Police forces need a wheeled patrol robot for long outdoor rounds of squares, car parks and station forecourts. It follows set routes by itself or under remote control, watches all round by day and night, warns with red and blue light and with speech, and lets passers-by call an officer. It works among the public, so a touch must stop it. One officer must be able to push it when it is dead, and to change its battery in the yard without lifting gear.

About 100 are built a year. It is a premium product: reliability comes before price. The maker is a general machinery firm that cuts, folds, welds, machines, paints and assembles. It has suppliers of castings, forgings, mouldings, printed parts, extrusions, springs, drives and electronics.

| Need | Target or limit |
|---|---|
| Size, through gates and into a van | 900 mm wide, 1200 long, 1700 high at most |
| Mass, for the van's lift | 200 kg at most |
| Turning round | within a path 1.4 m wide |
| Speed | at least 6 km/h |
| Ground | ramps of 1 in 8, lips of 50 mm, 60 mm clear between the wheels |
| Main camera | at least 1.3 m up; pans without end; tilts 15° down to 75° up |
| Supply | 48 V, 180 W mean draw on patrol |
| Shift on one charge | 8 h |
| Touch at creeping speed, front or rear | stopped within 15 mm |
| Push or pull by a person | 200 N anywhere |
| Weather | IP55, -10 to 40 °C |
| Existing dock | two sprung contacts, 347 and 385 mm above ground, up to 50 mm off centre, reaching 60 mm past its buffer |
| Livery band, seen from front and sides | at least 75 mm high |

The designer's answer:

**What the round asks of the machine**

A camera above 1.3 m on a body that must turn in 1.4 m means a tall robot on a short base. I budget 164 kg, or 402 N a wheel on four wheels. Four cases size it: turning on dry paving, one wheel striking a lip at speed, a 200 N push at the head, and a stop on the ramp.

**Four wheels that skid round**

Front steering would need several lengths of path to turn round. Driving the two sides at different speeds turns the robot about its middle. The front bumper's corner then sweeps a circle 1.36 m across.

Six wheels of 355 mm would take 1065 mm tyre to tyre, which leaves too little of the 1200 for bumpers. They also add two motors, two suspensions and about 28 kg, and close the gap between the tyres, which I want for the battery. So I take four 355 mm tyres, 580 mm apart along the robot and 632 mm across. At 498 mm a 200 N push at the head would tip the robot on the 1 in 8 ramp: 300 N m against the 289 that its weight has left once the springs have given.

In a turn the tyres scrub sideways at 290 mm from the middle, and thrust at 316 mm balances that. With friction of 0.8 shared between the two, thrust is 0.68 x 0.8 x 402 = 219 N. At 177.5 mm radius that is 39 N m a wheel.

**One drive in each wheel**

A 250 W motor gives 0.8 N m. Through a 50:1 planetary reducer at 90 % it gives 36 N m, with 70 N m at peak. A turn on dry paving takes 39, so it draws on the peak, and grippier ground draws more; the motor's heat is to be tested. The reducer is rated at 44 N m. At 5400 rpm the wheel turns at 108 rpm, which is 2 m/s.

The 1 in 8 ramp asks only 8.9 N m a wheel. The spring-applied brake holds 0.5 x 50 = 25. A latching lever on each motor frees its brake, so that an officer can push a dead robot.

Skid loads must not reach the reducer, so the hub shaft has two 6205 bearings of its own, 27 mm apart. The side force gives (322 N x 178 mm + 402 N x 39 mm) / 27 mm = 2.7 kN. With half the wheel load that makes 2.9 kN on one bearing, against a static rating of 7.8.

**Keeping four tyres on the ground**

On rigid axles one tyre lifts on rough paving, and its thrust is lost. Each wheel therefore hangs on two equal wishbones, 169 mm between pivots, with a coil-over damper. The damper acts at 120 of the arm's 169 mm, so its 30 N/mm spring feels like 15 at the wheel. The wheel moves 25 mm up and 15 down.

**A steel tub below, a light tower above**

The chassis is S235 sheet, mostly 3 mm, folded and welded. The keel ties carry wheel thrust into the tub and are 96 x 5 mm. I estimate 217 MPa at their welds when one wheel strikes a 60 mm lip at 2 m/s, against a yield of 235. The blow runs along the ties, so their length of 107 mm adds nothing to its moment. Welded aluminium would yield well below that, so the chassis stays steel.

The battery weighs 18 kg and lies low in the tub. Taken out upward, it would need the tower off; taken out downward, the robot would have to be raised. As a drawer 132 mm wide it slides out sideways through the 225 mm between the tyres, and plugs itself in at the far end.

The tower is 2 mm 5052 aluminium. A moulded shell would need large tools for 100 a year. The skins don't carry the mast: four 20 mm square posts stand on the deck plate under an 8 mm top plate, and the camera mast and both side wings are screwed to them. A 200 N push at 1500 mm puts 200 x 1.06 = 212 N m on the posts' feet. Over their 120 mm spacing that is 0.9 kN on each of two M6 screws.

The livery goes on rails 87 mm high and 630 mm over both. They stand 107 mm out from the flanks, so they show from the front as well.

**Seeing, and being seen**

Six fixed cameras look out at 60° steps from a drum 1220 mm up. Its lobes and hollow neck suit a sand casting in A356. Above it the zoom and thermal cameras share one head.

- Pan: a stepper with a 10:1 gearhead and a 3:1 belt gives 0.09 x 10 x 3 = 2.7 N m before losses, and I rate it at 1.5. The 1.8 kg head needs a few hundredths to reach 60°/s, plus seal drag. A slip ring lets it turn without end. The spindle runs in two 6805 bearings.
- Tilt: 0.03 x 19 x 3 = 1.7 N m, rated at 1. A 0.7 kg camera 30 mm out of balance needs 0.2.

Neither axis has a brake. A hand can turn the head, and home switches find its place again.

The lidar sits inside the tower behind a 30 mm slot, safe from hands and rain. It sees about 110° to each side but nothing behind, and towards the slot's ends its fan narrows from 10° to under 6° up and down. In reverse the robot therefore always creeps.

**Stopping at a touch**

Sonar alarms hold the robot to 0.1 m/s near anything they detect. At that speed it runs 7 mm in the 70 ms response and brakes in about 2, which is 9 of the touch edge's 14 mm of overtravel. Both edges span the tyres' full 784 mm. With 706 mm in front and 592 behind, 39 and 96 mm on each side would be guarded by sonar alone.

**Processes for a hundred a year**

Sheet parts are laser-cut and folded, round parts are turned from bar, and the hub carriers are milled. The camera shell is an investment casting. Lamp bezels and the camera yoke are printed in PA12 powder, since moulds would not pay. Motors, reducers, dampers, sensors, computers and radios are bought.

**Leads and weather**

Each motor's lead hangs in a bow and plugs into a sealed socket in the chassis floor. One 37-way plug joins chassis and body, so the body lifts off whole. Head leads run up the hollow neck. Foam seals the chassis, and sealant the roof seam. Two fans in the tower's back breathe through hoods and filter mats.

**Building and serving it**

Weld and coat the chassis, then hang four bench-built corners. Fit the power parts, then the deck plate with its posts. Lower the finished body over them and screw it from below. Add wings, roof, drum and head. Two electronics shelves slide in through the rear door, and come out the same way. Wheels and battery go on last.

**The check**

- Size: met. 800 mm wide over the bumpers' end plugs and 1117 long; 1500 high, and 1518 as the camera tilts past 43°.
- Mass: met, 164 kg.
- Turning: 1.36 m, if it turns exactly about its middle. The bumper's corner lies 392 mm out and 558 ahead of the middle. That leaves 18 mm a side for drift as the tyres skid, which is to be tested.
- Speed: met, 7.2 km/h.
- Ramp: met for drive and brakes. A 2 m/s² stop downhill stays upright if the centre of mass is below 290 / 0.33 = 879 mm; I estimate 400.
- Lips: to be tested. The keel-tie weld has little in hand, and its 217 MPa is an estimate: the stress has to be worked out fully before release, and the ties made thicker if it comes out higher.
- Clearance: met, 87 mm on full springs, less about 10 of tyre squash.
- Main camera: met. 1445 mm up, endless pan, 20° down to 90° up.
- Draw: about 160 W by day, met. Marker lamps and headlamps at full power would make it 184 at night, so the controller dims the headlamps by half on patrol. That leaves 174, which is so close to 180 that it has to be measured.
- Shift: the full 180 W asks for 180 x 8 / 0.9 = 1600 Wh, and the pack holds 1632. Nine tenths of that last 9 h by day, met in mild weather with a new pack and the beacons off. The 8.4 h at night rest on an estimated draw without beacons, so the night shift isn't shown; 1440 Wh would last only 7.4 h at night. In frost it is to be tested, as at 180 W only 29 Wh are in hand. What frost, age and beacons take has to be found and added to the pack, and the model doesn't have that yet.
- Touch: not shown yet. The robot runs 9 mm after an edge switches, over the tyres' full width, which leaves 6 of the 15 for the edge's travel before it switches. Its maker has to state that travel. The bars' end plugs stand 8 mm further out on each side, and are guarded by sonar alone. That stays open: the bars must be 16 mm shorter, so that the plugs end flush with the edges.
- Push: on level ground the robot doesn't tip, as 200 x 1.5 = 300 N m against 164 x 9.81 x 0.290 = 467. On the 1 in 8 ramp about 383 is left before the springs give. At their stops the robot leans 40 mm in 580, which shifts its centre of mass, 220 mm above the axles, by 15 mm and leaves 359, so by this sum it doesn't tip there either. The push itself is to be tested, and so is the strength of head, deck plate and skins.
- IP55 and temperature: to be tested. The fan vents are the doubtful place.
- Dock: met for reach and sideways error. The strips are 170 mm long, 46 mm behind the free touch edge, on a block 71 mm deep. They have 9 mm to spare up and down, and the 10 of tyre squash is more. So they sit 10 mm above both heights while the tyres are round, and come down to them under load; contact on squashed tyres is to be tested.
- Livery: met, 87 mm.
- Warning and calling: red and blue beacons in the wings' noses, two loudspeakers under the deck and a call button 905 mm up are drawn. How well they are seen and heard is to be tested.
- One officer alone: the battery is a drawer of 18 kg before frost, age and beacons are allowed for, so lifting it alone is to be tested. The force to push a dead robot, whose wheels turn the motors through 50:1, is to be tested.

The pack's allowance for frost, age and beacons, the touch edges' travel, the bars' length, the keel ties' stress and the tests named here hold up the release.

design.py (build123d, millimetres) builds the pieces and their assembly, and ends with product, the parts list, where each made piece names the folder of its shop programs. Its other words: bodies: what moves as one, the first standing still; joins: how the copies of a body hold; joints: a tree, each at 0 in the pose drawn; stops: copies that meet at the end of a range; loops: pins that close a linkage; couples: gears, screws, belts and cables; rolls: how it runs on the floor; springs: their two ends; cables: drawn only; order: each copy with the way it comes from, and how far; show: about six seconds of the product at work; along: threaded on before the wire is fixed; yearly: how many are made in a year; spec: the ratings, loads, sizes and flows of such a product; drives: what moves each axis; tools: tool points with their payload. Part 1 of 6:

FILE: design.py
"""Four-wheeled, skid-steered police patrol robot. The nose points to -y, the robot's left is +x."""

from functools import cache
from math import acos, asin, atan2, cos, degrees, pi, radians, sin, sqrt, tan

from build123d import *


# Sheet
SKIN, SKIN_R = 2, 2  # aluminium bodywork and its inside bend radius
PLATE, PLATE_R = 3, 3  # chassis steel
TRIM, TRIM_R = 1.5, 1.5  # fascia steel
FLANGE = 24  # width of a screwed flange
CLEAR = {2: 2.4, 3: 3.4, 4: 4.5, 5: 5.5, 6: 6.6, 8: 9, 10: 11}  # clearance holes
PITCH = {2: 0.4, 3: 0.5, 4: 0.7, 5: 0.8, 6: 1, 8: 1.25, 10: 1.5, 16: 2}  # ISO metric coarse
WIDE = {5: 6.5, 6: 7.5}  # clearance holes that take up the scatter of a weldment
CLINCH = {3: (4.2, 6.3, 1.5), 4: (5.4, 7.9, 2), 5: (6.4, 8.7, 2), 6: (8.7, 11, 4)}  # self-clinching nuts: hole, body, height
STANDOFF_D, STANDOFF_L, BOARD_T = 4.2, 10, 1.6
PILOT = 2.3  # hole for a 2.9 thread-forming screw
FOAM_T, FOAM_ROOM, COVER_STANDOFF_D = 3, 2, 7.1  # a cover's foam gasket, and the self-clinching standoffs on which the cover stops

# Wheels; x runs outward from the robot's middle
WHEEL_X, AXLE_Y = 316, 290
TYRE_D, TYRE_W, TREAD_BLOCKS = 355, 152, 24
AXLE_Z = TYRE_D / 2
BEAD_R, LIP_R, RIM_HALF, RIM_T = 76, 95, 62, 2.5  # 6 inch bead seat
STUD_CIRCLE, HUB_PILOT = 100, 60

# Hub unit
CARRIER_X, CARRIER_T, CARRIER_HALF = 220, 24, 58
HOUSING_X = CARRIER_X + CARRIER_T
HOUSING_FLANGE, HOUSING_CIRCLE, HOUSING_END = 10, 82, 310
BEARING_X, BEARING_GAP = 256, 12
HUB_BEARING = (25, 52, 15, 33.6)  # 6205: bore, outside, width, inner ring
HUB_X = BEARING_X + 2 * HUB_BEARING[2] + BEARING_GAP
HUB_FLANGE_X, RIM_X, HUB_END, SHAFT_START, SHAFT_END = 312, 322, 332, 226, 360
MOTOR_SIDE, MOTOR_PILOT, MOTOR_CIRCLE, MOTOR_SHAFT = 60, 50, 70, 14  # 60 mm servo flange
REDUCER_L, MOTOR_L, BRAKE_L, ENCODER_L, REDUCER_RATIO = 78, 72, 29, 17, 50
RELEASE_X, RELEASE_BOSS, RELEASE_L, RELEASE_TURN = 37, 44, 100, 20  # the brake's hand release
MOTOR_X = CARRIER_X - REDUCER_L
HUB_KEY, DRIVE_KEY, PAN_KEY = (8, 7, 18), (5, 5, 25), (5, 5, 12)  # DIN 6885 A: width, height, length
HUB_KEY_X, DRIVE_KEY_X = 320, 237

# Suspension
PIVOT_X, PIVOT_Z = 63, 45
ARM_L = CARRIER_X + CARRIER_T / 2 - PIVOT_X
ARM_T, ARM_DEPTH, ARM_EYE, ARM_WEB, ARM_RELIEF_R = 5, 23, 13, (20, ARM_L), 5
PIVOT_D, BUSH_D, SLEEVE_SHANK, SLEEVE_L = 14, 16, 7, 10
ARM_HALF = CARRIER_HALF + 1.4 + ARM_T  # the bush's flange and 0.4 of play lie between
BULKHEAD_T, LUG_T, LUG_RISE = 8, 4, 16
DAMPER_X, DAMPER_L, DAMPER_EYE, BUMP, DROOP = 183, 135, 20, 18, 11
DAMPER_Z = PIVOT_Z + ARM_DEPTH + LUG_RISE
SPRING_SEATS, SPRING_D, SPRING_WIRE = (20, 18), 42, 5.5  # seats from the upper and the lower eye
TURRET, TURRET_TOP = (80, 60), 420

# Chassis
CHASSIS_HALF, CHASSIS_FRONT, CHASSIS_REAR = 231, -410, 440
FLOOR_Z, CHASSIS_TOP, TUB_HALF, TUB_Z = 295, 436, 125, 116
BAY_Z = FLOOR_Z + PLATE
LAMP_X, LAMP_Z, LAMP_BOX, LAMP_FACE, HEADLAMP = 174, 360, (110, 103), -457, (65, 57)
FASCIA_Y, FASCIA_H = -425, 90
BUMPER_Y, BUMPER_Z, BUMPER_REACH, BUMPER_TUBE, BUMPER_ARM_X, TOUCH_EDGE = 392, 189, 134, 25, 218, (20, 22)
BUMPER_L = {-1: 792, 1: 792}  # each bar stands 46 clear of its tyres, and its touch edge spans them
BEAM_W, BEAM_T, STAY, STAY_AT, BUMPER_ARM_T, UPRIGHT = 30, 8, 15, (-89, 208), 6, (10, 12)
BEAM_PAD, BUMPER_HEEL, TOW_EYE = (135, 52), 48, (-30, 255, 18)  # the pads and gussets that take a bump, and the eye in each arm
BATTERY, BATTERY_END, BATTERY_Z = (410, 132, 160), -188, 137  # a drawer, which slides out to the left between the tyres
TRAY_W, TRAY_H, MAT_T, BATTERY_WALL_W, BATTERY_NOSE, BATTERY_SOCKET_Z = 135, 26, 16, 160, (56, 20, 16), 250
HATCH, HATCH_T, HATCH_PITCH, HATCH_WAY = (152, 202), 4, (80, 180), (TRAY_W, BATTERY[2] + 2)
LEDGE_W, SEAL_ROOM, SEAL_T, DECK_LUG = 16, 4, 6, (26, 40, 6)  # the seal and the lugs under the deck plate
POWER_SHELF, POWER_Z = (300, 304), BAY_Z + 6
CONTACT_BLOCK, CONTACT_Z, CONTACT_STRIP, CONTACT_PITCH = (200, 76, 71), 376, (170, 18, 3), 38  # 32 behind the pressed touch edge; the dock's sprung fingers reach over the bumper
ISOLATOR_X, MOTOR_SOCKET_D = 165, 20  # isolator and charging socket flank the contacts on the tail, away from the wheels
SWITCH_PANEL, SWITCH_PANEL_AT, SWITCH_PITCH = (120, 52), (366, 400), 56

# Deck
DECK_PLATE_T, DECK_PLATE_INSET, BEAD = 4, 3, 2
DECK_Z = CHASSIS_TOP + DECK_PLATE_T
DECK_HALF, DECK_END, DECK_NOSE, DECK_FLANK = 347, 468, 229, 340
DECK_HIGH, DECK_LOW, RAMP_Y = 540, 505, -60
RECESS_W, RECESS_H, RECESS_DEPTH, EYE_SLOT = 133, 43, 25, (82, 18)
EYE_LIP, EYE_WINDOW, EYE_SEAT = 2, (92, 26, 2), 12
SONAR_D, SONAR_HOLE, MARKER, MARKER_GASKET_T = 27, 20, (102, 37, 8), 1.5
SKIRT_TOP, SKIRT_FOOT, SKIRT_Z = (329, 130), (272, 108), 369

# Tower; a place on its raked front is x, and the depth behind the front facet
FRONT_HALF, FRONT_FOOT, RAKE, CHEEK_ANGLE = 68, -459, 24, 29
FLANK_X, CHEST_X, LEDGE_Z, BACK_Y, BACK_Z = 208, 152, 910, 315, 850
SEAM_Z, SEAM_GAP, ROOF_Z, BROW_Z, ROOF_BACK = 999, 2, 1090, 1071, 158
BADGE_Z, BADGE_X, BADGE_T = (688, 875), 154, 2
SLOT_Z, SLOT_H, SLOT_X, WINDOW_T, WINDOW_LAP = 746, 30, 140, 1.5, 12
BUTTON_Z, MIC_Z, BUTTON_HOLE = 905, 930, 22.3
VOICE_Z, VOICE_HOLE, VOICE_PITCH, VOICE_GRID, VOICE_UNIT = 957, 3, 6, (7, 3), (54, 28, 12)  # the intercom's sound holes and loudspeaker
FLANK_SEAM_Y, SCORE = 75, (0.6, 0.3)  # the line down each flank: its width and depth
DOOR, DOOR_T, DOOR_Z, DOOR_LAP, DOOR_GAP, DOOR_SEAL, FAN_X = (240, 280), 4, 690, 12, 4, (8, 6), 164
RAIL_X, RAIL_Z, RAIL_BACK = 315, (614, 701), 226
RAIL_KNEES = [(FRONT_HALF, 34), (178, 34), (303, 172), (RAIL_X, 212)]
WING_X, WING_Z, WING_BACK, WING_CHAMFER, WING_CHINE = 291, 931, 426, 13, 10
WING_CROWN, WING_NOSE, WING_RAKE = (1023, 1037), (-60, -36), (222, 968)
BEACON_X, BEACON_Z, BEACON_BAR, BEACON_ROWS, SPOT_PITCH, SPOTS = 230, 977, (86, 13), (26, 9, -21), 16, 7
BEACON_BOARD, BEACON_DEPTH, BEZEL_GAP, BEACON_HOLES = (108, 62), 13, 0.7, [(-49, -4), (49, -4)]
ANTENNA_D, ANTENNA_AT, ANTENNA_SEAT, WING_SCREW_Z = 138, (220, 335), 4, (952, 984)
WING_PAD, WING_COVER, WING_COVER_T, WING_OPENING, COVER_PITCH = (160, 58, 3), (112, 190), 3, (74, 152), (92, 170)

# Frame in the tower
POST, POST_Y, TOP_PLATE_T = 20, (10, 130), 8
POST_X = CHEST_X - SKIN - POST / 2
POST_TOP = ROOF_Z - SKIN - TOP_PLATE_T
SHELF_Z, SHELF_W, SHELF_H, SHELF_LIP, SHELF_BACK, LIDAR_Y = (708, 600), 208, 12, 32, 160, -280
CRADLE_FRONT, CRADLE_LIP, HOOK_Y, HOOK_L, HOOK_H = -150, 20, -104, 10, 6
LAP, LAP_GAP = 16, 0.1  # the strips behind the roof's seam
CAP_GAP = 1.5  # the roof cap stands so far out all round: it clears posts, laps and wings, and drips past the seam

# Mast
MAST_Y = 78
NECK_Z, NECK_R, NECK_FOOT_R, NECK_KNEE, NECK_CIRCLE, CABLE_BORE = ROOF_Z + 1, 74, 55, 1124, 80, 40
DRUM_Z, DRUM_R, LOBE_R, LOBE_W, LOBES, LENS_Z, LENS_D = 1166, 104, 122, 55, 6, 1220, 31
DRUM_WALL, DRUM_MOUTH, DRAFT, CAMERA_THREAD, CAMERA_L, DOWEL_R, DOWEL_ANGLES = 6, 124, 1.2, 22, 32, 69, (0, 160)
CAMERA_HOLE, CAMERA_NIB = CAMERA_THREAD + 0.25, (3, 11.5)  # a ring camera's hole, and the notch that keeps it upright
BASE_Z, BASE_R, BASE_FLOOR, LID_Z, LID_TOP, LID_T = 1260, 91.5, 6, 1318, 1342, 6
HEAD_R, HEAD_DOME_Z, TILT_Z, FORK_X, FORK_T, YOKE_WALL = 63, 1437, 1445, 40, 6, 2.5
DOME_SEAM = (1, 0.5)  # the line round the foot of the head's dome: its width and depth
BALL_R, BALL_HALF, FACE_Y, FACE_T = 54, 39, -50, 4
ZOOM_EYE, HEAT_EYE, LAMP_EYE = (0, 18, 44), (0, -31, 30), (21.5, -12, 15)  # x, z, diameter

# Pan and tilt drives
PAN_BEARING, TILT_BEARING = (25, 37, 7, 28.8), (15, 24, 5, 17.9)  # 6805 and 6802
PAN_BEARING_Z, PAN_HOUSING_R, PAN_CIRCLE, SPINDLE_BORE, SPINDLE_CIRCLE = (1268, 1313), 32, 55, 13, 25
PLATTER_Z, PLATTER_T, PLATTER_R, PAN_BELT_Z = 1344, 4, 62, 1249
BELT_PITCH, BELT_LAND, PAN_TEETH, TILT_TEETH = 3, 0.38, (48, 16, 67), (36, 12, 80)  # HTD 3M: wheel, pinion, belt
TILT_MOTOR_Y, PAN_TAKE_UP, TILT_TAKE_UP, TILT_SLEEVE_D = 20, 1.5, 0.8, (28, 26.5)
TILT_SEAL, SEAL_RECESS, MAGNET = (17, 23, 3), (27.5, 2.5), (6, 2)
TRUNNION_BORE, TRUNNION_FLAT, TRUNNION_HEAD, BALL_BOSS_X = 9, 6.5, 17.5, 28
TRUNNION_SCREW_X, TRUNNION_SCREW_L, TRUNNION_FLAT_END = 32, 10, 35
TILT_PLATE, TILT_PLATE_PITCH, TILT_GEARHEAD, TILT_PILOT, TILT_WASHER_T = (40, 20, 2), 32, 22, 11, 0.3

X, Y, Z = Vector(1, 0, 0), Vector(0, 1, 0), Vector(0, 0, 1)
UP, DOWN = (Align.CENTER, Align.CENTER, Align.MIN), (Align.CENTER, Align.CENTER, Align.MAX)
SIDES = (1, -1)  # left, right
CUT = Mode.SUBTRACT
MAST_AXIS = Pos(0, MAST_Y, 0)


# ---------------------------------------------------------------- Features that many pieces share


def at(x=0, y=0, z=0, way=Z, across=None):
    """A place whose own z points along way."""
    way = Vector(way).normalized()
    return Plane((x, y, z), x_dir=across or (X if abs(way.Z) > 0.999 else Z.cross(way)), z_dir=way).location


def sunk(places, depth):
    return [p * Pos(0, 0, -depth) for p in places]


def behind(places, grip):
    """Where the nuts of these screws sit."""
    return [p * Pos(0, 0, -grip) * Rot(180, 0, 0) for p in places]


def within(frames, places):
    return [f * p for f in frames for p in places]


def ring(diameter, count, start=0, z=0):
    return [Pos(diameter / 2 * cos(a := radians(start + 360 * k / count)), diameter / 2 * sin(a), z) for k in range(count)]


def grid(dx, dy, z=0):
    return [Pos(i * dx / 2, j * dy / 2, z) for i in SIDES for j in SIDES]


def pair(dx, y=0, z=0):
    return [Pos(i * dx / 2, y, z) for i in SIDES]


def holes(d, places, depth=12, above=4):
    """Holes down the z of each place."""
    with Locations(*sunk(places, depth)):
        Cylinder(d / 2, depth + above, align=UP, mode=CUT)


def tapped(d, places, depth):
    """Blind tapped holes: the thread, then the core hole and its point."""
    core, end = (d - PITCH[d]) / 2, depth + 3 * PITCH[d]
    hole = turned([(0, 0), (d / 2, 0), (d / 2, -depth), (core, -depth), (core, -end), (0, -end - 0.6 * core)])
    with Locations(*places):
        add(hole, mode=CUT)


def countersinks(d, places):
    with Locations(*places):
        Cone(CLEAR[d] / 2, 1.12 * d, 1.12 * d - CLEAR[d] / 2, align=DOWN, mode=CUT)


def prism(place, points, depth, start=0):
    """An outline in the xy of a place, drawn along its z from start."""
    return Solid.extrude(Face(Wire.make_polygon([(x, y, start) for x, y in points])), Z * depth).moved(place)


def windows(width, height, radius, places, depth=12, above=4, mode=CUT):
    """Openings with round corners; a radius of half the height gives a slot."""
    with BuildSketch(Plane.XY.offset(above), mode=Mode.PRIVATE) as outline:
        SlotOverall(width, height) if 2 * radius == height else RectangleRounded(width, height, radius)
    tool = Solid.extrude(outline.face().moved(Pos(0, 0, above)), -Z * (depth + above))
    with Locations(*places):
        add(tool, mode=mode)


def turned(section):
    """The solid of a half section of (radius, z)."""
    return Solid.revolve(Face(Wire.make_polygon([(r, 0, z) for r, z in section])), 360, Axis.Z)


def sleeve(bore, outside, length, chamfer_size=0.3, z=0):
    a, b, c = bore / 2, outside / 2, chamfer_size
    return [(a + c, z), (b - c, z), (b, z + c), (b, z + length - c), (b - c, z + length), (a + c, z + length), (a, z + length - c), (a, z + c)]


def plane(point, normal):
    return Plane(point, z_dir=normal)


def level(z):
    return plane((0, 0, z), Z)


def inside(point, normal, t=SKIN):
    """The inner face of a sheet whose outer face passes through the point."""
    return plane(point, normal).offset(-t)


def handed(face, side):
    return face if side > 0 else plane((-face.origin.X, face.origin.Y, face.origin.Z), (-face.z_dir.X, face.z_dir.Y, face.z_dir.Z))


def corner(*three):
    a, b, c = (p.z_dir for p in three)
    da, db, dc = (p.z_dir.dot(p.origin) for p in three)
    return (b.cross(c) * da + c.cross(a) * db + a.cross(b) * dc) / a.dot(b.cross(c))


def on(face, lift=SKIN, **two):
    """The place on a sheet's outer face that has the two given coordinates."""
    cuts = [plane(axis * two[name], axis) for name, axis in zip("xyz", (X, Y, Z)) if name in two]
    return at(*corner(face.offset(lift), *cuts), face.z_dir)


def folded(t, r, *facets):
    """A folded sheet. Each facet is its inner face, then the planes that bound it, in order. The first stays flat; each
    other is folded, with inside radius r, from the first one that it meets. Flanges that meet stand a little apart."""
    faces = [f[0] for f in facets]
    parent = {k: next(j for j in range(k) if faces[j] in facets[k][1:]) for k in range(1, len(facets))}
    rims = []
    for face, *bounds in facets:
        points = [corner(face, bounds[i - 1], b) for i, b in enumerate(bounds)]
        runs = list(zip(points, points[1:] + points[:1]))
        sense = 1 if sum(a.cross(b).dot(face.z_dir) for a, b in runs) > 0 else -1
        rims.append([plane(a, face.z_dir.cross(b - a) * sense) for a, b in runs])
    edge = lambda k, j: facets[k][1:].index(faces[j])
    bends = []
    for k, j in parent.items():
        angle = acos(faces[k].z_dir.dot(faces[j].z_dir))
        reach = -r if rims[k][edge(k, j)].z_dir.dot(faces[j].z_dir) < 0 else r + t
        for a, b in ((k, j), (j, k)):
            rims[a][edge(a, b)] = rims[a][edge(a, b)].offset(abs(reach) * tan(angle / 2))
        bends.append((k, j, angle, reach))
    for k, facet in enumerate(facets):
        for j, face in enumerate(faces):
            if face in facet[1:] and parent.get(k) != j and parent.get(j) != k:
                rims[k][edge(k, j)] = rims[k][edge(k, j)].offset(0.3)
    outlines = [[corner(face, rim[i - 1], cut) for i, cut in enumerate(rim)] for face, rim in zip(faces, rims)]
    solids = [Solid.extrude(Face(Wire.make_polygon(points)), face.z_dir * t) for face, points in zip(faces, outlines)]
    for k, j, angle, reach in bends:
        normal = faces[j].z_dir
        way, start = normal.cross(faces[k].z_dir).normalized(), outlines[j][edge(j, k)]
        spans = [sorted((outlines[a][(edge(a, b) + i) % len(outlines[a])] - start).dot(way) for i in (0, 1)) for a, b in ((k, j), (j, k))]
        a, b = start + way * max(s[0] for s in spans), start + way * min(s[1] for s in spans)
        solids.append(Solid.revolve(Face(Wire.make_polygon([a, b, b + normal * t, a + normal * t])), degrees(angle), Axis(a + normal * reach, way)))
    return solids[0].fuse(*solids[1:], tol=1e-5).clean() if bends else solids[0]


# ---------------------------------------------------------------- Standard parts


def hexagon(across_flats, height, z=0):
    r = across_flats / 2 / cos(pi / 6)
    return prism(Location(), [(r * cos(k * pi / 3), r * sin(k * pi / 3)) for k in range(6)], height, z)


def shank(d, length):
    return [(0, -length), (0.38 * d, -length), (d / 2, 0.12 * d - length)]


@cache
def screw(standard, d, length):
    """ISO 4762 cap, ISO 7380 button, ISO 10642 countersunk or ISO 7045 pan head."""
    key = {2: 1.5, 3: 2.5, 4: 3, 5: 4, 6: 5, 8: 6}[d]
    if standard == 4762:
        r, top = {2: 1.9, 3: 2.75, 4: 3.5, 5: 4.25, 6: 5, 8: 6.5}[d], d
        head = [(d / 2, 0), (r, 0), (r, 0.9 * d), (0.9 * r, d)]
    elif standard == 10642:
        top, head = 0, [(d / 2, -0.62 * d), (1.12 * d, 0)]
    else:
        r, top = (0.95 * d, 0.55 * d) if standard == 7380 else (2.8, 2.4)
        head = [(d / 2, 0), (r, 0), (r, 0.15 * top), (0.85 * r, 0.55 * top), (0.45 * r, top)]
    with BuildPart() as part:
        add(turned([*shank(d, length), *head, (0, top)]))
        add(hexagon(key if standard == 4762 else 0.6 * d, -0.4 * d, top), mode=CUT)
    return part.part


@cache
def tapping_screw(length):
    with BuildPart() as part:
        add(turned([(0, -length), (0.3, -length), (1.45, 2.3 - length), (1.45, 0), (2.75, 0), (2.75, 1.4), (1.8, 2.4), (0, 2.4)]))
        with Locations(Pos(0, 0, 2.4), Pos(0, 0, 2.4) * Rot(0, 0, 90)):
            Box(3, 0.7, 1.4, align=DOWN, mode=CUT)
    return part.part


@cache
def hex_bolt(d, length, flats, head):
    with BuildPart() as part:
        add(turned([*shank(d, length), (d / 2, 0), (0, 0)]))
        add(hexagon(flats, head))
    return part.part


@cache
def shoulder_screw(d, length, thread):
    """ISO 7379, size 8; the shoulder stands on z = 0."""
    head, high, run = 13, 5.5, 11
    with BuildPart() as part:
        add(turned([*shank(thread, run), (thread / 2, 0), (d / 2 - 0.02, 0), (d / 2 - 0.02, length), (head / 2, length), (head / 2, length + high - 0.5), (head / 2 - 0.5, length + high), (0, length + high)]))
        add(hexagon(d / 2, -0.6 * high, length + high), mode=CUT)
    return part.part


@cache
def nut(d, flats, height, collar=0):
    with BuildPart() as part:
        add(hexagon(flats, height))
        Cylinder(0.47 * flats, height + collar, align=UP)
        Cylinder(d / 2, height + collar, align=UP, mode=CUT)
    return part.part


def make_dome_nut():
    with BuildPart() as part:
        add(hexagon(16, 8))
        Cylinder(7.6, 12.4, align=UP)
        with Locations((0, 0, 12.4)):
            Sphere(7.6, arc_size1=0, align=UP)
        Cylinder(5, 12, align=UP, mode=CUT)
    return part.part


@cache
def annulus(bore, outside, height, z=0):
    with BuildPart() as part:
        add(turned([(bore / 2, z), (outside / 2, z), (outside / 2, z + height), (bore / 2, z + height)]))
    return part.part


@cache
def clinch_nut(d):
    hole, body, height = CLINCH[d]
    with BuildPart() as part:
        add(turned([(d / 2, -0.9), (hole / 2, -0.9), (hole / 2, 0), (body / 2, 0), (body / 2, height), (d / 2, height)]))
    return part.part


@cache
def bearing_ring(bore, outside, width):
    with BuildPart() as part:
        add(turned(sleeve(bore, outside, width, min(0.07 * width, 1))))
    return part.part


def inner_ring(size):
    return bearing_ring(size[0], size[3], size[2])


def outer_ring(size):
    return bearing_ring(size[3] + 0.5, size[1], size[2])


def make_panel_ring():
    with BuildPart() as fixing:
        add(annulus(22, 29, 6))
        with PolarLocations(14.5, 12):
            Cylinder(1.4, 6, align=UP, mode=CUT)
    return fixing.part


def make_slotted_nut():
    """GUK 25 x 1.5, with a nylon locking ring."""
    with BuildPart() as ring_nut:
        add(turned([(12.5, 0), (19, 0), (19, 6.5), (16.5, 9), (12.5, 9)]))
        with PolarLocations(19, 4):
            Box(4, 5, 9, align=UP, mode=CUT)
    return ring_nut.part


@cache
def grommet(hole, t, bore):
    """For a sheet of t under z = 0; without a bore it is a blind one."""
    rim, lip = hole / 2 + (4 if hole > 40 else 2 if hole > 12 and t < 5 else 1.5), 2
    with BuildPart() as part:
        add(turned([(bore / 2, lip), (rim, lip), (rim, 0), (hole / 2, 0), (hole / 2, -t), (rim, -t), (rim, -t - lip), (bore / 2, -t - lip)]))
    return part.part


def o_ring(bore, cord):
    with BuildPart() as part:
        Torus((bore + cord) / 2, cord / 2)
    return part.part


def make_cable_bush():
    with BuildPart() as bush:
        add(turned([(5.5, -8), (6.45, -8), (6.45, 0), (8, 0), (8, 1), (6.2, 1), (5.5, 0.3)]))
    return bush.part


def make_dowel():
    with BuildPart() as pin:
        Cylinder(2.5, 12, align=UP)
        chamfer(pin.edges().filter_by(GeomType.CIRCLE), 0.5)
    return pin.part


@cache
def set_screw(d, length):
    with BuildPart() as part:
        add(turned([*shank(d, length), (d / 2, 0), (0, 0)]))
        add(hexagon(d / 2, -d / 2), mode=CUT)
    return part.part


@cache
def circlip(bore, outside, t):
    with BuildPart() as part:
        add(annulus(bore, outside, t))
        Box(outside, 0.12 * outside, 3 * t, align=(Align.MIN, Align.CENTER, Align.CENTER), mode=CUT)
    return part.part


@cache
def lip_seal(shaft, outside, width=7):
    a, b, k = shaft / 2, outside / 2, width / 7
    with BuildPart() as part:
        add(turned([(a, 0), (b, 0), (b, width), (b - 1.5 * k, width), (b - 1.5 * k, 1.8 * k), (a + 2 * k, 1.8 * k), (a + 2 * k, 6 * k), (a, 5 * k), (a + 0.8 * k, 3 * k), (a + 0.8 * k, k)]))
    return part.part


@cache
def key(size):
    """DIN 6885 A, lying along x on z = 0."""
    with BuildPart() as part:
        with BuildSketch():
            SlotOverall(size[2], size[0])
        extrude(amount=size[1])
    return part.part


def make_pivot_bush():
    bore, outside = PIVOT_D / 2 + 0.02, BUSH_D / 2
    with BuildPart() as bush:
        add(turned([(bore, -ARM_T), (outside - 0.3, -ARM_T), (outside, 0.8 - ARM_T), (outside, 0), (11, 0), (11, 1), (bore, 1)]))
    return bush.part


MOTOR_BARREL, MOTOR_SOCKET_H, MOTOR_PLUG = 18, 14, (8, 22, 36)  # the plug's ring begins and ends, and its lead leaves, so far under the flange


def make_motor_socket():
    """Goes in from the dry side, so that its pigtail passes no hole."""
    with BuildPart() as barrel:
        add(hexagon(MOTOR_SOCKET_D + 4, 4))
        add(stepped((MOTOR_SOCKET_D, -MOTOR_BARREL, 0), (16, 0, MOTOR_SOCKET_H)))
    return barrel.part


def make_motor_plug():
    mouth, ring_end, end = MOTOR_PLUG
    with BuildPart() as plug:
        add(stepped((16, -end, -ring_end), (MOTOR_SOCKET_D + 5, -ring_end, -mouth)))
        holes(MOTOR_SOCKET_D, [Location()], MOTOR_BARREL, 0)
    return plug.part


def make_hex_standoff():
    with BuildPart() as post:
        add(hexagon(5.5, STANDOFF_L))
        Cylinder(1.5, 6, align=DOWN)
        holes(3, [Pos(0, 0, STANDOFF_L)], 7)
    return post.part


def make_buffer():
    with BuildPart() as buffer:
        Cylinder(7.5, 15, align=UP)
        Cylinder(2, 10, align=DOWN)
        holes(4, [Pos(0, 0, 15)], 6)
    return buffer.part


# ---------------------------------------------------------------- Wheel, hub unit and suspension
# A corner has its origin on the axle, in the robot's middle, and x outward. Round pieces lie along their own z, which AXLE lays along x.

CORNERS = {"front left": Pos(0, -AXLE_Y, AXLE_Z), "rear left": Pos(0, AXLE_Y, AXLE_Z), "front right": Pos(0, -AXLE_Y, AXLE_Z) * Rot(0, 0, 180), "rear right": Pos(0, AXLE_Y, AXLE_Z) * Rot(0, 0, 180)}
AXLE = at(0, 0, 0, X, Z)
STUDS = ring(STUD_CIRCLE, 4, 45)
HOUSING_SCREWS = ring(HOUSING_CIRCLE, 4)
FLANGE_SCREWS = ring(MOTOR_CIRCLE, 4, 45)
ARMS = [Pos(PIVOT_X, 0, -PIVOT_Z), Pos(PIVOT_X, 0, PIVOT_Z) * Rot(180, 0, 0)]  # lower, upper
PIVOTS = {x: [at(x, s * CARRIER_HALF, k * PIVOT_Z, Y * s) for k in (-1, 1) for s in SIDES] for x in (PIVOT_X, PIVOT_X + ARM_L)}
ARM_EYES = [at(x, s * (ARM_HALF - ARM_T), 0, -Y * s) for x in (0, ARM_L) for s in SIDES]
DAMPER_FOOT, DAMPER_HEAD = Pos(DAMPER_X, 0, DAMPER_Z), Pos(DAMPER_X, 0, DAMPER_Z + DAMPER_L)


def make_tyre():
    r, half, bead = TYRE_D / 2, TYRE_W / 2, RIM_HALF - RIM_T
    with BuildPart() as tyre:
        with BuildSketch(Plane.XZ):
            for wall, mode in ((0, Mode.ADD), (9, CUT)):
                with BuildLine():
                    Polyline((BEAD_R, 0), (BEAD_R, bead - wall), (LIP_R + 1, bead - wall))
                    ThreePointArc((LIP_R + 1, bead - wall), (132, half - wall), (160 - wall / 2, half - 8 - wall))
                    ThreePointArc((160 - wall / 2, half - 8 - wall), (167.5 - wall, half - 17 - wall / 2), (171.5 - wall, half - 28))
                    ThreePointArc((171.5 - wall, half - 28), (r - wall, 0), (171.5 - wall, 28 - half))
                    ThreePointArc((171.5 - wall, 28 - half), (167.5 - wall, 17 + wall / 2 - half), (160 - wall / 2, 8 + wall - half))
                    ThreePointArc((160 - wall / 2, 8 + wall - half), (132, wall - half), (LIP_R + 1, wall - bead))
                    Polyline((LIP_R + 1, wall - bead), (BEAD_R, wall - bead), (BEAD_R, 0))
                make_face(mode=mode)
            with Locations((r, 4), (r, -4)):
                Rectangle(7, 2.5, mode=CUT)
        revolve(axis=Axis.Z)
        for z, crown, lean, skew, length in ((25, r - 1.6, 7, 48, 46), (54, r - 8, 24, -32, 34)):  # herringbone grooves
            with Locations(*[Rot(0, 0, 360 * (k + s / 4) / TREAD_BLOCKS) * Pos(crown, 0, s * z) * Rot(0, -s * lean, 0) * Rot(s * skew, 0, 0) for k in range(TREAD_BLOCKS) for s in SIDES]):
                Box(8, 4, length, mode=CUT)
    return tyre.part


def make_rim():
    half = [(BEAD_R - 5.5, 31), (BEAD_R, 37), (BEAD_R, RIM_HALF - RIM_T), (LIP_R, RIM_HALF - RIM_T), (LIP_R, RIM_HALF + 2), (LIP_R - 4, RIM_HALF + 3), (LIP_R - 8, RIM_HALF), (BEAD_R + 1, RIM_HALF), (BEAD_R - RIM_T, RIM_HALF - 4), (BEAD_R - RIM_T, 38), (BEAD_R - 8, 32)]
    disc = RIM_X - WHEEL_X
    with BuildPart() as rim:
        add(turned([*half, (BEAD_R - 8, disc + 7), (BEAD_R - 11, disc + 4), (HUB_PILOT / 2 + 0.1, disc + 4), (HUB_PILOT / 2 + 0.1, disc + 0.6), (HUB_PILOT / 2 + 0.7, disc), (BEAD_R - 8, disc), *[(r, -z) for r, z in half[::-1]]]))
        holes(CLEAR[10], sunk(STUDS, -disc), 1, 5)
        with Locations(Pos(BEAD_R - 7, 0, 22) * Rot(0, -55, 0)):  # valve
            Cylinder(3.5, 24, align=UP)
    return rim.part


SEAL_SHAFT, CAP_SEAT = 40, 48
HUB_SECTION = [(13, HUB_X), (16.9, HUB_X), (16.9, HUB_X + 1), (SEAL_SHAFT / 2 - 1, HUB_X + 1), (SEAL_SHAFT / 2, HUB_X + 3.5), (SEAL_SHAFT / 2, HUB_FLANGE_X), (61, HUB_FLANGE_X), (62, HUB_FLANGE_X + 1), (62, RIM_X - 1), (61, RIM_X),
               (HUB_PILOT / 2, RIM_X), (HUB_PILOT / 2, RIM_X + 4), (HUB_PILOT / 2 - 0.5, RIM_X + 4.5), (CAP_SEAT / 2, RIM_X + 4.5), (CAP_SEAT / 2, HUB_END - 0.5), (CAP_SEAT / 2 - 0.5, HUB_END), (13, HUB_END), (12.52, HUB_END - 0.5), (12.52, HUB_X + 0.5)]
HUB_KEYWAY, SHAFT_KEYWAY, SHAFT_KEYWAY_END = 15.7, 9.3, 248


def make_hub():
    with BuildPart() as hub:
        add(turned(HUB_SECTION))
        holes(10, sunk(STUDS, -RIM_X), 11, 0)
        with Locations((0, 0, HUB_X)):
            Box(HUB_KEYWAY, HUB_KEY[0], HUB_END - HUB_X, align=(Align.MIN, Align.CENTER, Align.MIN), mode=CUT)
    return hub.part


HUB_CAP_SECTION = [(CAP_SEAT / 2 + 0.5, RIM_X + 4.5), (26, RIM_X + 4.5), (26, SHAFT_END - 2), (21, SHAFT_END + 3), (0, SHAFT_END + 3), (0, SHAFT_END + 1), (19, SHAFT_END + 1), (CAP_SEAT / 2 - 0.045, SHAFT_END - 4), (CAP_SEAT / 2 - 0.045, RIM_X + 5)]


def make_hub_cap():
    with BuildPart() as cap:
        add(turned(HUB_CAP_SECTION))
    return cap.part


SHAFT_BORE_END = BEARING_X + 1
SHAFT_SECTION = [(7.5, SHAFT_START), (15.5, SHAFT_START), (16, SHAFT_START + 0.5), (16, BEARING_X), (12.505, BEARING_X), (12.505, HUB_END - 1.5), (12, HUB_END - 1), (6.5, HUB_END - 1), (6.5, HUB_END + 3), (8, HUB_END + 3), (8, SHAFT_END - 1.5), (6.5, SHAFT_END),
                 (0, SHAFT_END), (0, SHAFT_BORE_END + 5.1), (6.875, SHAFT_BORE_END + 1), (6.875, SHAFT_BORE_END), (7.01, SHAFT_BORE_END), (7.01, SHAFT_START + 0.5)]
HUB_KEY_AT, DRIVE_KEY_AT = at(HUB_BEARING[0] / 2 - 4, 0, HUB_KEY_X, X, Z), at(MOTOR_SHAFT / 2 - 3, 0, DRIVE_KEY_X, X, Z)
CHIP_HOLE = at(16, 0, SHAFT_KEYWAY_END, X)  # the slotter runs out into it


def make_hub_shaft():
    with BuildPart() as shaft:
        add(turned(SHAFT_SECTION))
        add(key(HUB_KEY).moved(HUB_KEY_AT), mode=CUT)
        holes(6, [CHIP_HOLE], 13)
        with Locations((0, 0, SHAFT_START)):
            Box(SHAFT_KEYWAY, DRIVE_KEY[0], SHAFT_KEYWAY_END - SHAFT_START, align=(Align.MIN, Align.CENTER, Align.MIN), mode=CUT)
    return shaft.part


HOUSING_SECTION = [(22.5, HOUSING_X - 6), (24.5, HOUSING_X - 6), (MOTOR_PILOT / 2 - 0.02, HOUSING_X - 5.5), (MOTOR_PILOT / 2 - 0.02, HOUSING_X), (48.5, HOUSING_X), (49, HOUSING_X + 0.5), (49, HOUSING_X + HOUSING_FLANGE - 0.5), (48.5, HOUSING_X + HOUSING_FLANGE),
                   (33, HOUSING_X + HOUSING_FLANGE), (33, HOUSING_END - 1), (32, HOUSING_END), (26.5, HOUSING_END), (26, HOUSING_END - 1), (26, HUB_X + 2.15), (27.5, HUB_X + 2.15), (27.5, HUB_X), (26, HUB_X), (26, BEARING_X), (22.5, BEARING_X)]


def make_bearing_housing():
    with BuildPart() as housing:
        add(turned(HOUSING_SECTION))
        holes(CLEAR[8], sunk(HOUSING_SCREWS, -HOUSING_X), 0, HOUSING_FLANGE)
    return housing.part


SPACERS = {"hub inner": sleeve(25.2, 31, BEARING_GAP), "hub outer": sleeve(46, 51.8, BEARING_GAP), "damper": sleeve(8.2, 13.5, (TURRET[1] - 2 * PLATE - DAMPER_EYE) / 2 - 0.1),
           "pan inner": sleeve(25.2, 28.6, PAN_BEARING_Z[1] - PAN_BEARING_Z[0] - PAN_BEARING[2]), "pan outer": sleeve(33, 36.8, PAN_BEARING_Z[1] - PAN_BEARING_Z[0] - PAN_BEARING[2]), "pan collar": sleeve(25.2, 28.6, 12)}


def spacer(kind):
    with BuildPart() as tube:
        add(turned(SPACERS[kind]))
    return tube.part


def make_hub_inner_spacer():
    return spacer("hub inner")


def make_hub_outer_spacer():
    return spacer("hub outer")


def make_damper_spacer():
    return spacer("damper")  # its length is set to suit each batch of the turret's tube


CARRIER_R, CARRIER_COUNTERBORE, PIVOT_THREAD = 6, (10, 6), 17
CARRIER_PIVOTS = [at(k * PIVOT_Z, s * CARRIER_HALF, CARRIER_T / 2, Y * s) for k in SIDES for s in SIDES]


def make_hub_carrier():
    """One bore centres both the reducer and the bearing housing"""
    with BuildPart() as carrier:
        with BuildSketch():
            RectangleRounded(2 * CARRIER_HALF, 2 * CARRIER_HALF, CARRIER_R)
            Circle(MOTOR_PILOT / 2, mode=CUT)
        extrude(amount=CARRIER_T)
        chamfer(carrier.edges().filter_by(GeomType.CIRCLE).filter_by(lambda e: e.radius > CARRIER_R + 1), 0.4)
        holes(8, HOUSING_SCREWS, 0, CARRIER_T)
        holes(CLEAR[5], FLANGE_SCREWS, 0, CARRIER_T)
        holes(CARRIER_COUNTERBORE[0], sunk(FLANGE_SCREWS, -CARRIER_T), CARRIER_COUNTERBORE[1])
        tapped(8, CARRIER_PIVOTS, PIVOT_THREAD)
    return carrier.part


def make_reducer_case():
    with BuildPart() as case:
        add(turned([(7.05, CARRIER_X + 3), (24.98, CARRIER_X + 3), (24.98, CARRIER_X), (29.5, CARRIER_X), (29.5, MOTOR_X), (25, MOTOR_X), (25, MOTOR_X + 4), (24, MOTOR_X + 4), (24, CARRIER_X - 20), (7.05, CARRIER_X - 20)]))
        for z in (MOTOR_X, CARRIER_X - 14):
            with BuildSketch(Plane.XY.offset(z)):
                RectangleRounded(MOTOR_SIDE, MOTOR_SIDE, 4)
                Circle(27, mode=CUT)
            extrude(amount=14)
            holes(5, sunk(FLANGE_SCREWS, -z), 0, 14)
    return case.part


def make_reducer_output():
    with BuildPart() as output:
        add(turned([(0, CARRIER_X - 42), (23, CARRIER_X - 42), (23, CARRIER_X - 20.1), (7, CARRIER_X - 20.1), (7, BEARING_X - 2), (6.5, BEARING_X - 1), (0, BEARING_X - 1)]))
        add(key((DRIVE_KEY[0] - 0.02, *DRIVE_KEY[1:])).moved(DRIVE_KEY_AT), mode=CUT)  # P9
    return output.part


def make_reducer_input():
    with BuildPart() as sun:
        add(turned([(7, MOTOR_X + 5), (15, MOTOR_X + 5), (15, MOTOR_X + 27), (6, MOTOR_X + 27), (6, CARRIER_X - 42.5), (0, CARRIER_X - 42.5), (0, MOTOR_X + 25), (7, MOTOR_X + 25)]))
    return sun.part


MOTOR_TAIL = MOTOR_X - MOTOR_L
BRAKE_TAIL = MOTOR_TAIL - BRAKE_L
MOTOR_FLANGE, MOTOR_LEAD = 7, (MOTOR_SIDE / 2 + 9, 0, MOTOR_TAIL + 6)


def make_motor_stator():
    with BuildPart() as stator:
        with BuildSketch(Plane.XY.offset(MOTOR_X)):
            RectangleRounded(MOTOR_SIDE, MOTOR_SIDE, 4)
            Circle(20, mode=CUT)
        extrude(amount=-MOTOR_FLANGE)
        add(turned([(7.05, MOTOR_X + 3), (24.97, MOTOR_X + 3), (24.97, MOTOR_X), (29.5, MOTOR_X - 1), (29.5, MOTOR_TAIL), (4.05, MOTOR_TAIL), (4.05, MOTOR_TAIL + 10), (17, MOTOR_TAIL + 10), (17, MOTOR_X - 12), (7.05, MOTOR_X - 12)]))
        holes(CLEAR[5], sunk(FLANGE_SCREWS, -MOTOR_X), MOTOR_FLANGE, 0)
        with Locations((MOTOR_LEAD[0] - 3, 0, MOTOR_LEAD[2])):  # the lead for power, brake and encoder is moulded in here; its plug is under the floor
            Box(18, 20, 24, align=UP)
    return stator.part


def make_motor_rotor():
    with BuildPart() as rotor:
        add(turned([(0, BRAKE_TAIL - 10), (4, BRAKE_TAIL - 10), (4, MOTOR_TAIL + 10.1), (16.5, MOTOR_TAIL + 10.1), (16.5, MOTOR_X - 12.1), (7, MOTOR_X - 12.1), (7, MOTOR_X + 24), (0, MOTOR_X + 24)]))
    return rotor.part


def make_brake_body():
    with BuildPart() as brake:
        add(turned([(23, MOTOR_TAIL), (28, MOTOR_TAIL), (28, BRAKE_TAIL), (8, BRAKE_TAIL), (8, MOTOR_TAIL - 5.4), (23, MOTOR_TAIL - 5.4)]))
    return brake.part


def make_brake_disc():
    with BuildPart() as disc:
        add(turned([(4, MOTOR_TAIL - 0.2), (21, MOTOR_TAIL - 0.2), (21, MOTOR_TAIL - 5.2), (7, MOTOR_TAIL - 5.2), (7, MOTOR_TAIL - 10), (4, MOTOR_TAIL - 10)]))
    return disc.part


def make_encoder_head():
    with BuildPart() as head:
        add(turned([(5, BRAKE_TAIL), (20, BRAKE_TAIL), (20, BRAKE_TAIL - 12), (17, BRAKE_TAIL - 12), (17, BRAKE_TAIL - 3), (5, BRAKE_TAIL - 3)]))
    return head.part


def make_encoder_disc():
    with BuildPart() as disc:
        add(turned([(4, BRAKE_TAIL - 4), (15, BRAKE_TAIL - 4), (15, BRAKE_TAIL - 5), (6.5, BRAKE_TAIL - 5), (6.5, BRAKE_TAIL - 10), (4, BRAKE_TAIL - 10)]))
    return disc.part


RELEASE_PEG = at(0, 0, RELEASE_X, -X)
RELEASE_SEATS = {s: at(0, s * RELEASE_BOSS, RELEASE_X, Y * s) for s in SIDES}


def make_motor_cap():
    end = BRAKE_TAIL - ENCODER_L
    with BuildPart() as cap:
        add(turned([(0, end), (27, end), (29.5, end + 2.5), (29.5, MOTOR_TAIL), (28, MOTOR_TAIL), (28, end + 4), (26, end + 2), (0, end + 2)]))
        with Locations(*sunk([RELEASE_PEG], -29)):
            Cylinder(2, 4, align=UP)
    return cap.part


def make_release_ring():
    """It rests in a detent. Turned to either stop it stays there, holds the brake open by a cam and opens a switch"""
    with BuildPart() as collar:
        add(annulus(59.1, 66, 14, RELEASE_X - 7))
        with Locations(*RELEASE_SEATS.values()):
            Cylinder(6, RELEASE_BOSS - 31, align=DOWN)
        holes(6, RELEASE_SEATS.values(), 11)
        holes(4.02, [Rot(0, 0, s * RELEASE_TURN) * RELEASE_PEG for s in SIDES], -25, 35)
        with BuildSketch(Plane(Rot(0, 0, -RELEASE_TURN) * at(-30, 0, RELEASE_X, Y))):
            Rectangle(10, 4.02)
        revolve(axis=Axis.Z, revolution_arc=2 * RELEASE_TURN, mode=CUT)
    return collar.part


def make_release_lever():
    """Stands out through the bulkhead, where a hand reaches it over the bumper"""
    with BuildPart() as lever:
        add(turned([*shank(6, 10), (3, 0), (4, 0), (4, RELEASE_L - 10), (0, RELEASE_L - 10)]))
        with Locations((0, 0, RELEASE_L - 10)):
            Sphere(10)
    return lever.part


def make_wishbone():
    """A folded channel; its four eyes are reamed in line"""
    web = inside((0, 0, -ARM_DEPTH), -Z, ARM_T)
    cheek = {s: inside((0, s * ARM_HALF, 0), Y * s, ARM_T) for s in SIDES}
    across = lambda x: plane((x, 0, 0), X)
    with BuildPart() as arm:
        add(folded(ARM_T, ARM_T, (web, across(ARM_WEB[0]), cheek[1], across(ARM_WEB[1]), cheek[-1]), *[(cheek[s], web, across(ARM_WEB[0]), level(ARM_EYE), across(ARM_WEB[1])) for s in SIDES]))
        for s in SIDES:
            with BuildSketch(Plane.XZ.offset(s * ARM_HALF)):
                SlotCenterPoint((ARM_L / 2, 0), (0, 0), 2 * ARM_EYE)
                with Locations((ARM_WEB[0] - ARM_RELIEF_R, -ARM_EYE)):  # a round relief where the inner eye's neck meets the fold
                    Circle(ARM_RELIEF_R, mode=CUT)
            extrude(amount=-s * ARM_T)
        holes(BUSH_D, ARM_EYES, 6, 1)
        windows(48, 36, 8, [at(ARM_WEB[0], 0, -ARM_DEPTH, -Z)], 6)  # the motor's lead box rises into this notch
    return arm.part


SLEEVE_BORE, SLEEVE_SEAT = 8.2, PIVOT_D / 2 - 0.02
PIVOT_SLEEVE_SECTION = [(SLEEVE_BORE / 2, 0), (SLEEVE_SEAT - 0.3, 0), (SLEEVE_SEAT, 0.3), (SLEEVE_SEAT, SLEEVE_SHANK), (10, SLEEVE_SHANK), (10, SLEEVE_L), (SLEEVE_BORE / 2, SLEEVE_L)]


def make_pivot_sleeve():
    """Its screw clamps it with 12 kN, and the bush runs on it; the flange keeps the spray off"""
    with BuildPart() as pivot:
        add(turned(PIVOT_SLEEVE_SECTION))
    return pivot.part


def make_damper_lug():
    with BuildPart() as lug:
        with BuildSketch(Plane.XZ):
            Polygon((-16, -LUG_RISE), (16, -LUG_RISE), (10, 10), (-10, 10), align=None)
            fillet(vertices().group_by(Axis.Y)[-1], 7)
            Circle(4.1, mode=CUT)
        extrude(amount=LUG_T / 2, both=True)
    return lug.part


DAMPER_GLAND, PISTON_T = -78, 8  # from the upper eye
BUFFER_TOP = DAMPER_GLAND - BUMP


def make_damper_body():
    with BuildPart() as body:
        Cylinder(11, DAMPER_EYE, rotation=(90, 0, 0))
        add(turned([(0, -8), (7, -8), (9, -14), (22, -14), (22, -SPRING_SEATS[0]), (13, -SPRING_SEATS[0]), (13, DAMPER_GLAND), (5.04, DAMPER_GLAND), (5.04, DAMPER_GLAND + 8), (10, DAMPER_GLAND + 8), (10, -22), (0, -22)]))
        Cylinder(4.02, DAMPER_EYE, rotation=(90, 0, 0), mode=CUT)
    return body.part

def make_damper_rod():
    """With piston, bump rubber and spring seat; its origin is the lower eye."""
    piston, buffer, seat = DAMPER_L + DAMPER_GLAND + 8 + DROOP, DAMPER_L + BUFFER_TOP, SPRING_SEATS[1]
    with BuildPart() as rod:
        Cylinder(11, DAMPER_EYE, rotation=(90, 0, 0))
        add(turned([(0, 8), (7, 8), (9, seat - 4), (22, seat - 4), (22, seat), (13, seat), (11, buffer), (5, buffer), (5, piston), (9.96, piston), (9.96, piston + PISTON_T), (0, piston + PISTON_T)]))
        Cylinder(4.02, DAMPER_EYE, rotation=(90, 0, 0), mode=CUT)
    return rod.part


def make_spring():
    """The room that its coils take"""
    return annulus(SPRING_D - 2 * SPRING_WIRE, SPRING_D, DAMPER_L - sum(SPRING_SEATS))


# ---------------------------------------------------------------- Chassis

INNER_X = CHASSIS_HALF - PLATE
END_Y = {-1: CHASSIS_FRONT, 1: CHASSIS_REAR}
PLATE_SCREWS = [at(s * (CHASSIS_HALF + DECK_LUG[0] / 2), y, CHASSIS_TOP - DECK_LUG[2], -Z) for s in SIDES for y in (-380, -170, 170, 415)]  # with the trunk plug out, the body lifts off in one, slung under the deck's rim
BUMPERS = {-1: Pos(0, -BUMPER_Y, 0), 1: Pos(0, BUMPER_Y, 0) * Rot(0, 0, 180)}
BUMPER_SCREWS = [at(s * x, y, FLOOR_Z - BEAM_T, -Z) for s in SIDES for x, y in ((150, 0), (200, 0), (200, 38))]
EDGE_WAY = Pos(170, 24, BAY_Z)  # for the touch edge's lead
LEAD_HOLE, LEAD_BORE, KEY_HOLE = 12, 4, 16
KEY_HOLES = [at(s * PIVOT_X, e * TUB_HALF, AXLE_Z + k * PIVOT_Z, Y * e) for e in (-1, 1) for s in SIDES for k in SIDES]  # for the key that drives the inner pivots
MOTOR_SOCKET_AT = (-42, 22)  # beyond the middle, so that a motor's lead hangs in a long, easy bow
MOTOR_BOW = 8  # the bow's corner lies so far over the lead box's outlet, which leaves slack for a hanging wheel
MOTOR_SOCKETS = [f * Pos(*MOTOR_SOCKET_AT, BAY_Z - AXLE_Z) for f in CORNERS.values()]
HATCH_AT, HATCH_HOLES = at(CHASSIS_HALF, 0, BATTERY_Z + HATCH_WAY[1] / 2, X), grid(*HATCH_PITCH)
HATCH_FIXINGS = within([HATCH_AT], HATCH_HOLES)
TURRET_X = INNER_X - TURRET[0] / 2
TURRETS = [f * Pos(TURRET_X, 0, BAY_Z - AXLE_Z) for f in CORNERS.values()]
SHELF_SCREWS = grid(240, POWER_SHELF[1] - 22, POWER_Z)
HEADLAMPS = [at(s * LAMP_X, LAMP_FACE, LAMP_Z, -Y) for s in SIDES]
HEADLAMP_SCREWS = behind(pair(36), CHASSIS_FRONT + PLATE - LAMP_FACE)
CONTACTS = at(0, CHASSIS_REAR, CONTACT_Z, Y)
CONTACT_SCREWS = behind(pair(CONTACT_BLOCK[0] - 40), PLATE)
STRIPS = [Pos(0, s * CONTACT_PITCH / 2, CONTACT_BLOCK[2] + 1) for s in SIDES]
STRIP_SCREWS, STRIP_WAYS, STRIP_HOLE, STRIP_POCKET = pair(110), sunk(STRIPS, CONTACT_BLOCK[2] + 1), 16, (22, 2.5)
SWITCHES, SWITCH_HOLES = at(-CHASSIS_HALF - SKIN, *SWITCH_PANEL_AT, -X), pair(SWITCH_PITCH)
STATUS_LAMPS = within([SWITCHES], SWITCH_HOLES)  # power on, charging
ISOLATOR, CHARGE_SOCKET = within([CONTACTS], pair(-2 * ISOLATOR_X))
TRUNK_AT, TRUNK_D, TRUNK_PLUG_Z = (126, 186), 44, (DECK_Z + 6, DECK_Z + 52)  # all leads between chassis and body part here

# Bought boxes with two mounting ears: size, and where each stands
BOXES = {"Wheel driver": ((100, 70, 34), [Pos(s * 66, e * 366, BAY_Z) for s in SIDES for e in (-1, 1)]),
         "Battery socket": ((70, 30, 30), [Pos(BATTERY_END - 17, 0, BATTERY_SOCKET_Z) * Rot(0, 0, -90)]),
         "Contactor": ((56, 54, 62), [Pos(95, -80, POWER_Z)]),
         "Main fuse": ((64, 30, 32), [Pos(62, 70, POWER_Z)]),
         "Converter fuse": ((56, 26, 30), [Pos(62, 116, POWER_Z)]),
         "Charge relay": ((90, 40, 36), [Pos(-60, 176, BAY_Z)]),
         "Brake chopper": ((130, 40, 30), [Pos(0, -178, BAY_Z)]),
         "Trunk box": ((64, 56, 120), [Pos(*TRUNK_AT, BAY_Z)]),
         "Safety relay": ((110, 60, 70), [Pos(80, -8, POWER_Z)]),
         "Converter 24 V": ((130, 64, 34), [Pos(-70, -90, POWER_Z)]),
         "Converter 12 V": ((130, 64, 34), [Pos(-70, -15, POWER_Z)]),
         "Image processor": ((160, 110, 55), [Pos(0, -135, SHELF_Z[0])]),
         "Ethernet switch": ((164, 95, 36), [Pos(0, -12, SHELF_Z[0])]),
         "Router": ((110, 85, 30), [Pos(0, 25, SHELF_Z[1])]),
         "Audio unit": ((92, 50, 28), [Pos(0, 115, SHELF_Z[1])])}
TWO_ROWS = ("Contactor", "Safety relay", "Ethernet switch")  # of sockets
EAR, EAR_T = 14, 3
# The maker's boards: size, and where each stands
BOARDS = {"Power board": ((120, 70), Pos(-60, 75, BAY_Z + STANDOFF_L + 2)), "Controller board": ((130, 80), Pos(0, 100, SHELF_Z[0] - SKIN + STANDOFF_L + 2)),
          "Head board": ((70, 32), MAST_AXIS * Pos(52, 0, BASE_Z + BASE_FLOOR + STANDOFF_L) * Rot(0, 0, 90))}
BOARD_EDGE = 4.5
# Where the upright, keyed sockets stand on each board
PLUGS = {"Power board": {"supply": (-46, 0), **{name: (17 * k - 24, 27) for k, name in enumerate(("head motors", "controller", "video", "lidar", "mast"))}},
         "Controller board": {"stop": (-52, 2)} | {name: (22 * (k % 5) - 44, 32 - 64 * (k // 5)) for k, name in enumerate(("right beacon", "headlamps", "markers", "fans", "left beacon", "supply", "computer", "CAN", "sensors", "call"))},
         "Head board": {"supply": (-17, -11), "home": (-17, 11), "slip ring": (8, -11), "pan motor": (17, 11)}}
BEACON_PLUG = Pos(0, -6)


def ear_screws(*names):
    return [p for name in names for p in within(BOXES[name][1], pair(BOXES[name][0][0] + EAR, z=EAR_T))]


def board_holes(name):
    (length, width), _ = BOARDS[name]
    return grid(length - 2 * BOARD_EDGE, width - 2 * BOARD_EDGE)


def board_feet(name):
    return within([BOARDS[name][1]], board_holes(name))


FLOOR_BOXES = ("Wheel driver", "Charge relay", "Brake chopper", "Trunk box")
POWER_BOXES = ("Contactor", "Main fuse", "Converter fuse", "Safety relay", "Converter 24 V", "Converter 12 V")
SHELF_BOXES = (("Image processor", "Ethernet switch"), ("Router", "Audio unit"))


def chassis_side(side):
    drop = [(200, FLOOR_Z), (TUB_HALF, 215), (TUB_HALF, TUB_Z)]
    with BuildPart() as plate:
        with BuildSketch(Plane.YZ.offset(side * CHASSIS_HALF)):
            Polygon((CHASSIS_REAR, CHASSIS_TOP), (CHASSIS_FRONT, CHASSIS_TOP), (CHASSIS_FRONT, FLOOR_Z), *[(-y, z) for y, z in drop], *drop[::-1], (CHASSIS_REAR, FLOOR_Z), align=None)
        extrude(amount=-side * PLATE)
        holes(BUTTON_HOLE, STATUS_LAMPS)
        windows(*HATCH_WAY, SKIN_R, [HATCH_AT])
        holes(COVER_STANDOFF_D, HATCH_FIXINGS)
    return plate.part


def make_switch_panel():
    with BuildPart() as panel:
        with BuildSketch():
            RectangleRounded(*SWITCH_PANEL, 4)
        extrude(amount=-SKIN)
        holes(BUTTON_HOLE, SWITCH_HOLES)
    return panel.part


def rim_frame(inset, width, thickness):
    """A frame just inside the chassis walls, rising from the face that the seal lies on."""
    size = Vector(2 * (INNER_X - inset), CHASSIS_REAR - CHASSIS_FRONT - 2 * (PLATE + inset))
    with BuildPart() as frame:
        with BuildSketch(Plane.XY.offset(CHASSIS_TOP - SEAL_ROOM)):
            with Locations((0, (CHASSIS_FRONT + CHASSIS_REAR) / 2)):
                Rectangle(size.X, size.Y)
                RectangleRounded(size.X - 2 * width, size.Y - 2 * width, 6, mode=CUT)
        extrude(amount=thickness)
    return frame.part


def make_seal_ledge():
    """The deck plate bears on the walls' edges, which stand proud of it"""
    return rim_frame(0, LEDGE_W, -PLATE)


def make_chassis_gasket():
    """Closed-cell foam, squeezed by a third"""
    return rim_frame(3, LEDGE_W - 4, SEAL_T)


def make_deck_lug():
    with BuildPart() as lug:
        Box(*DECK_LUG, align=DOWN)
        holes(WIDE[6], [Location()])
    return lug.part
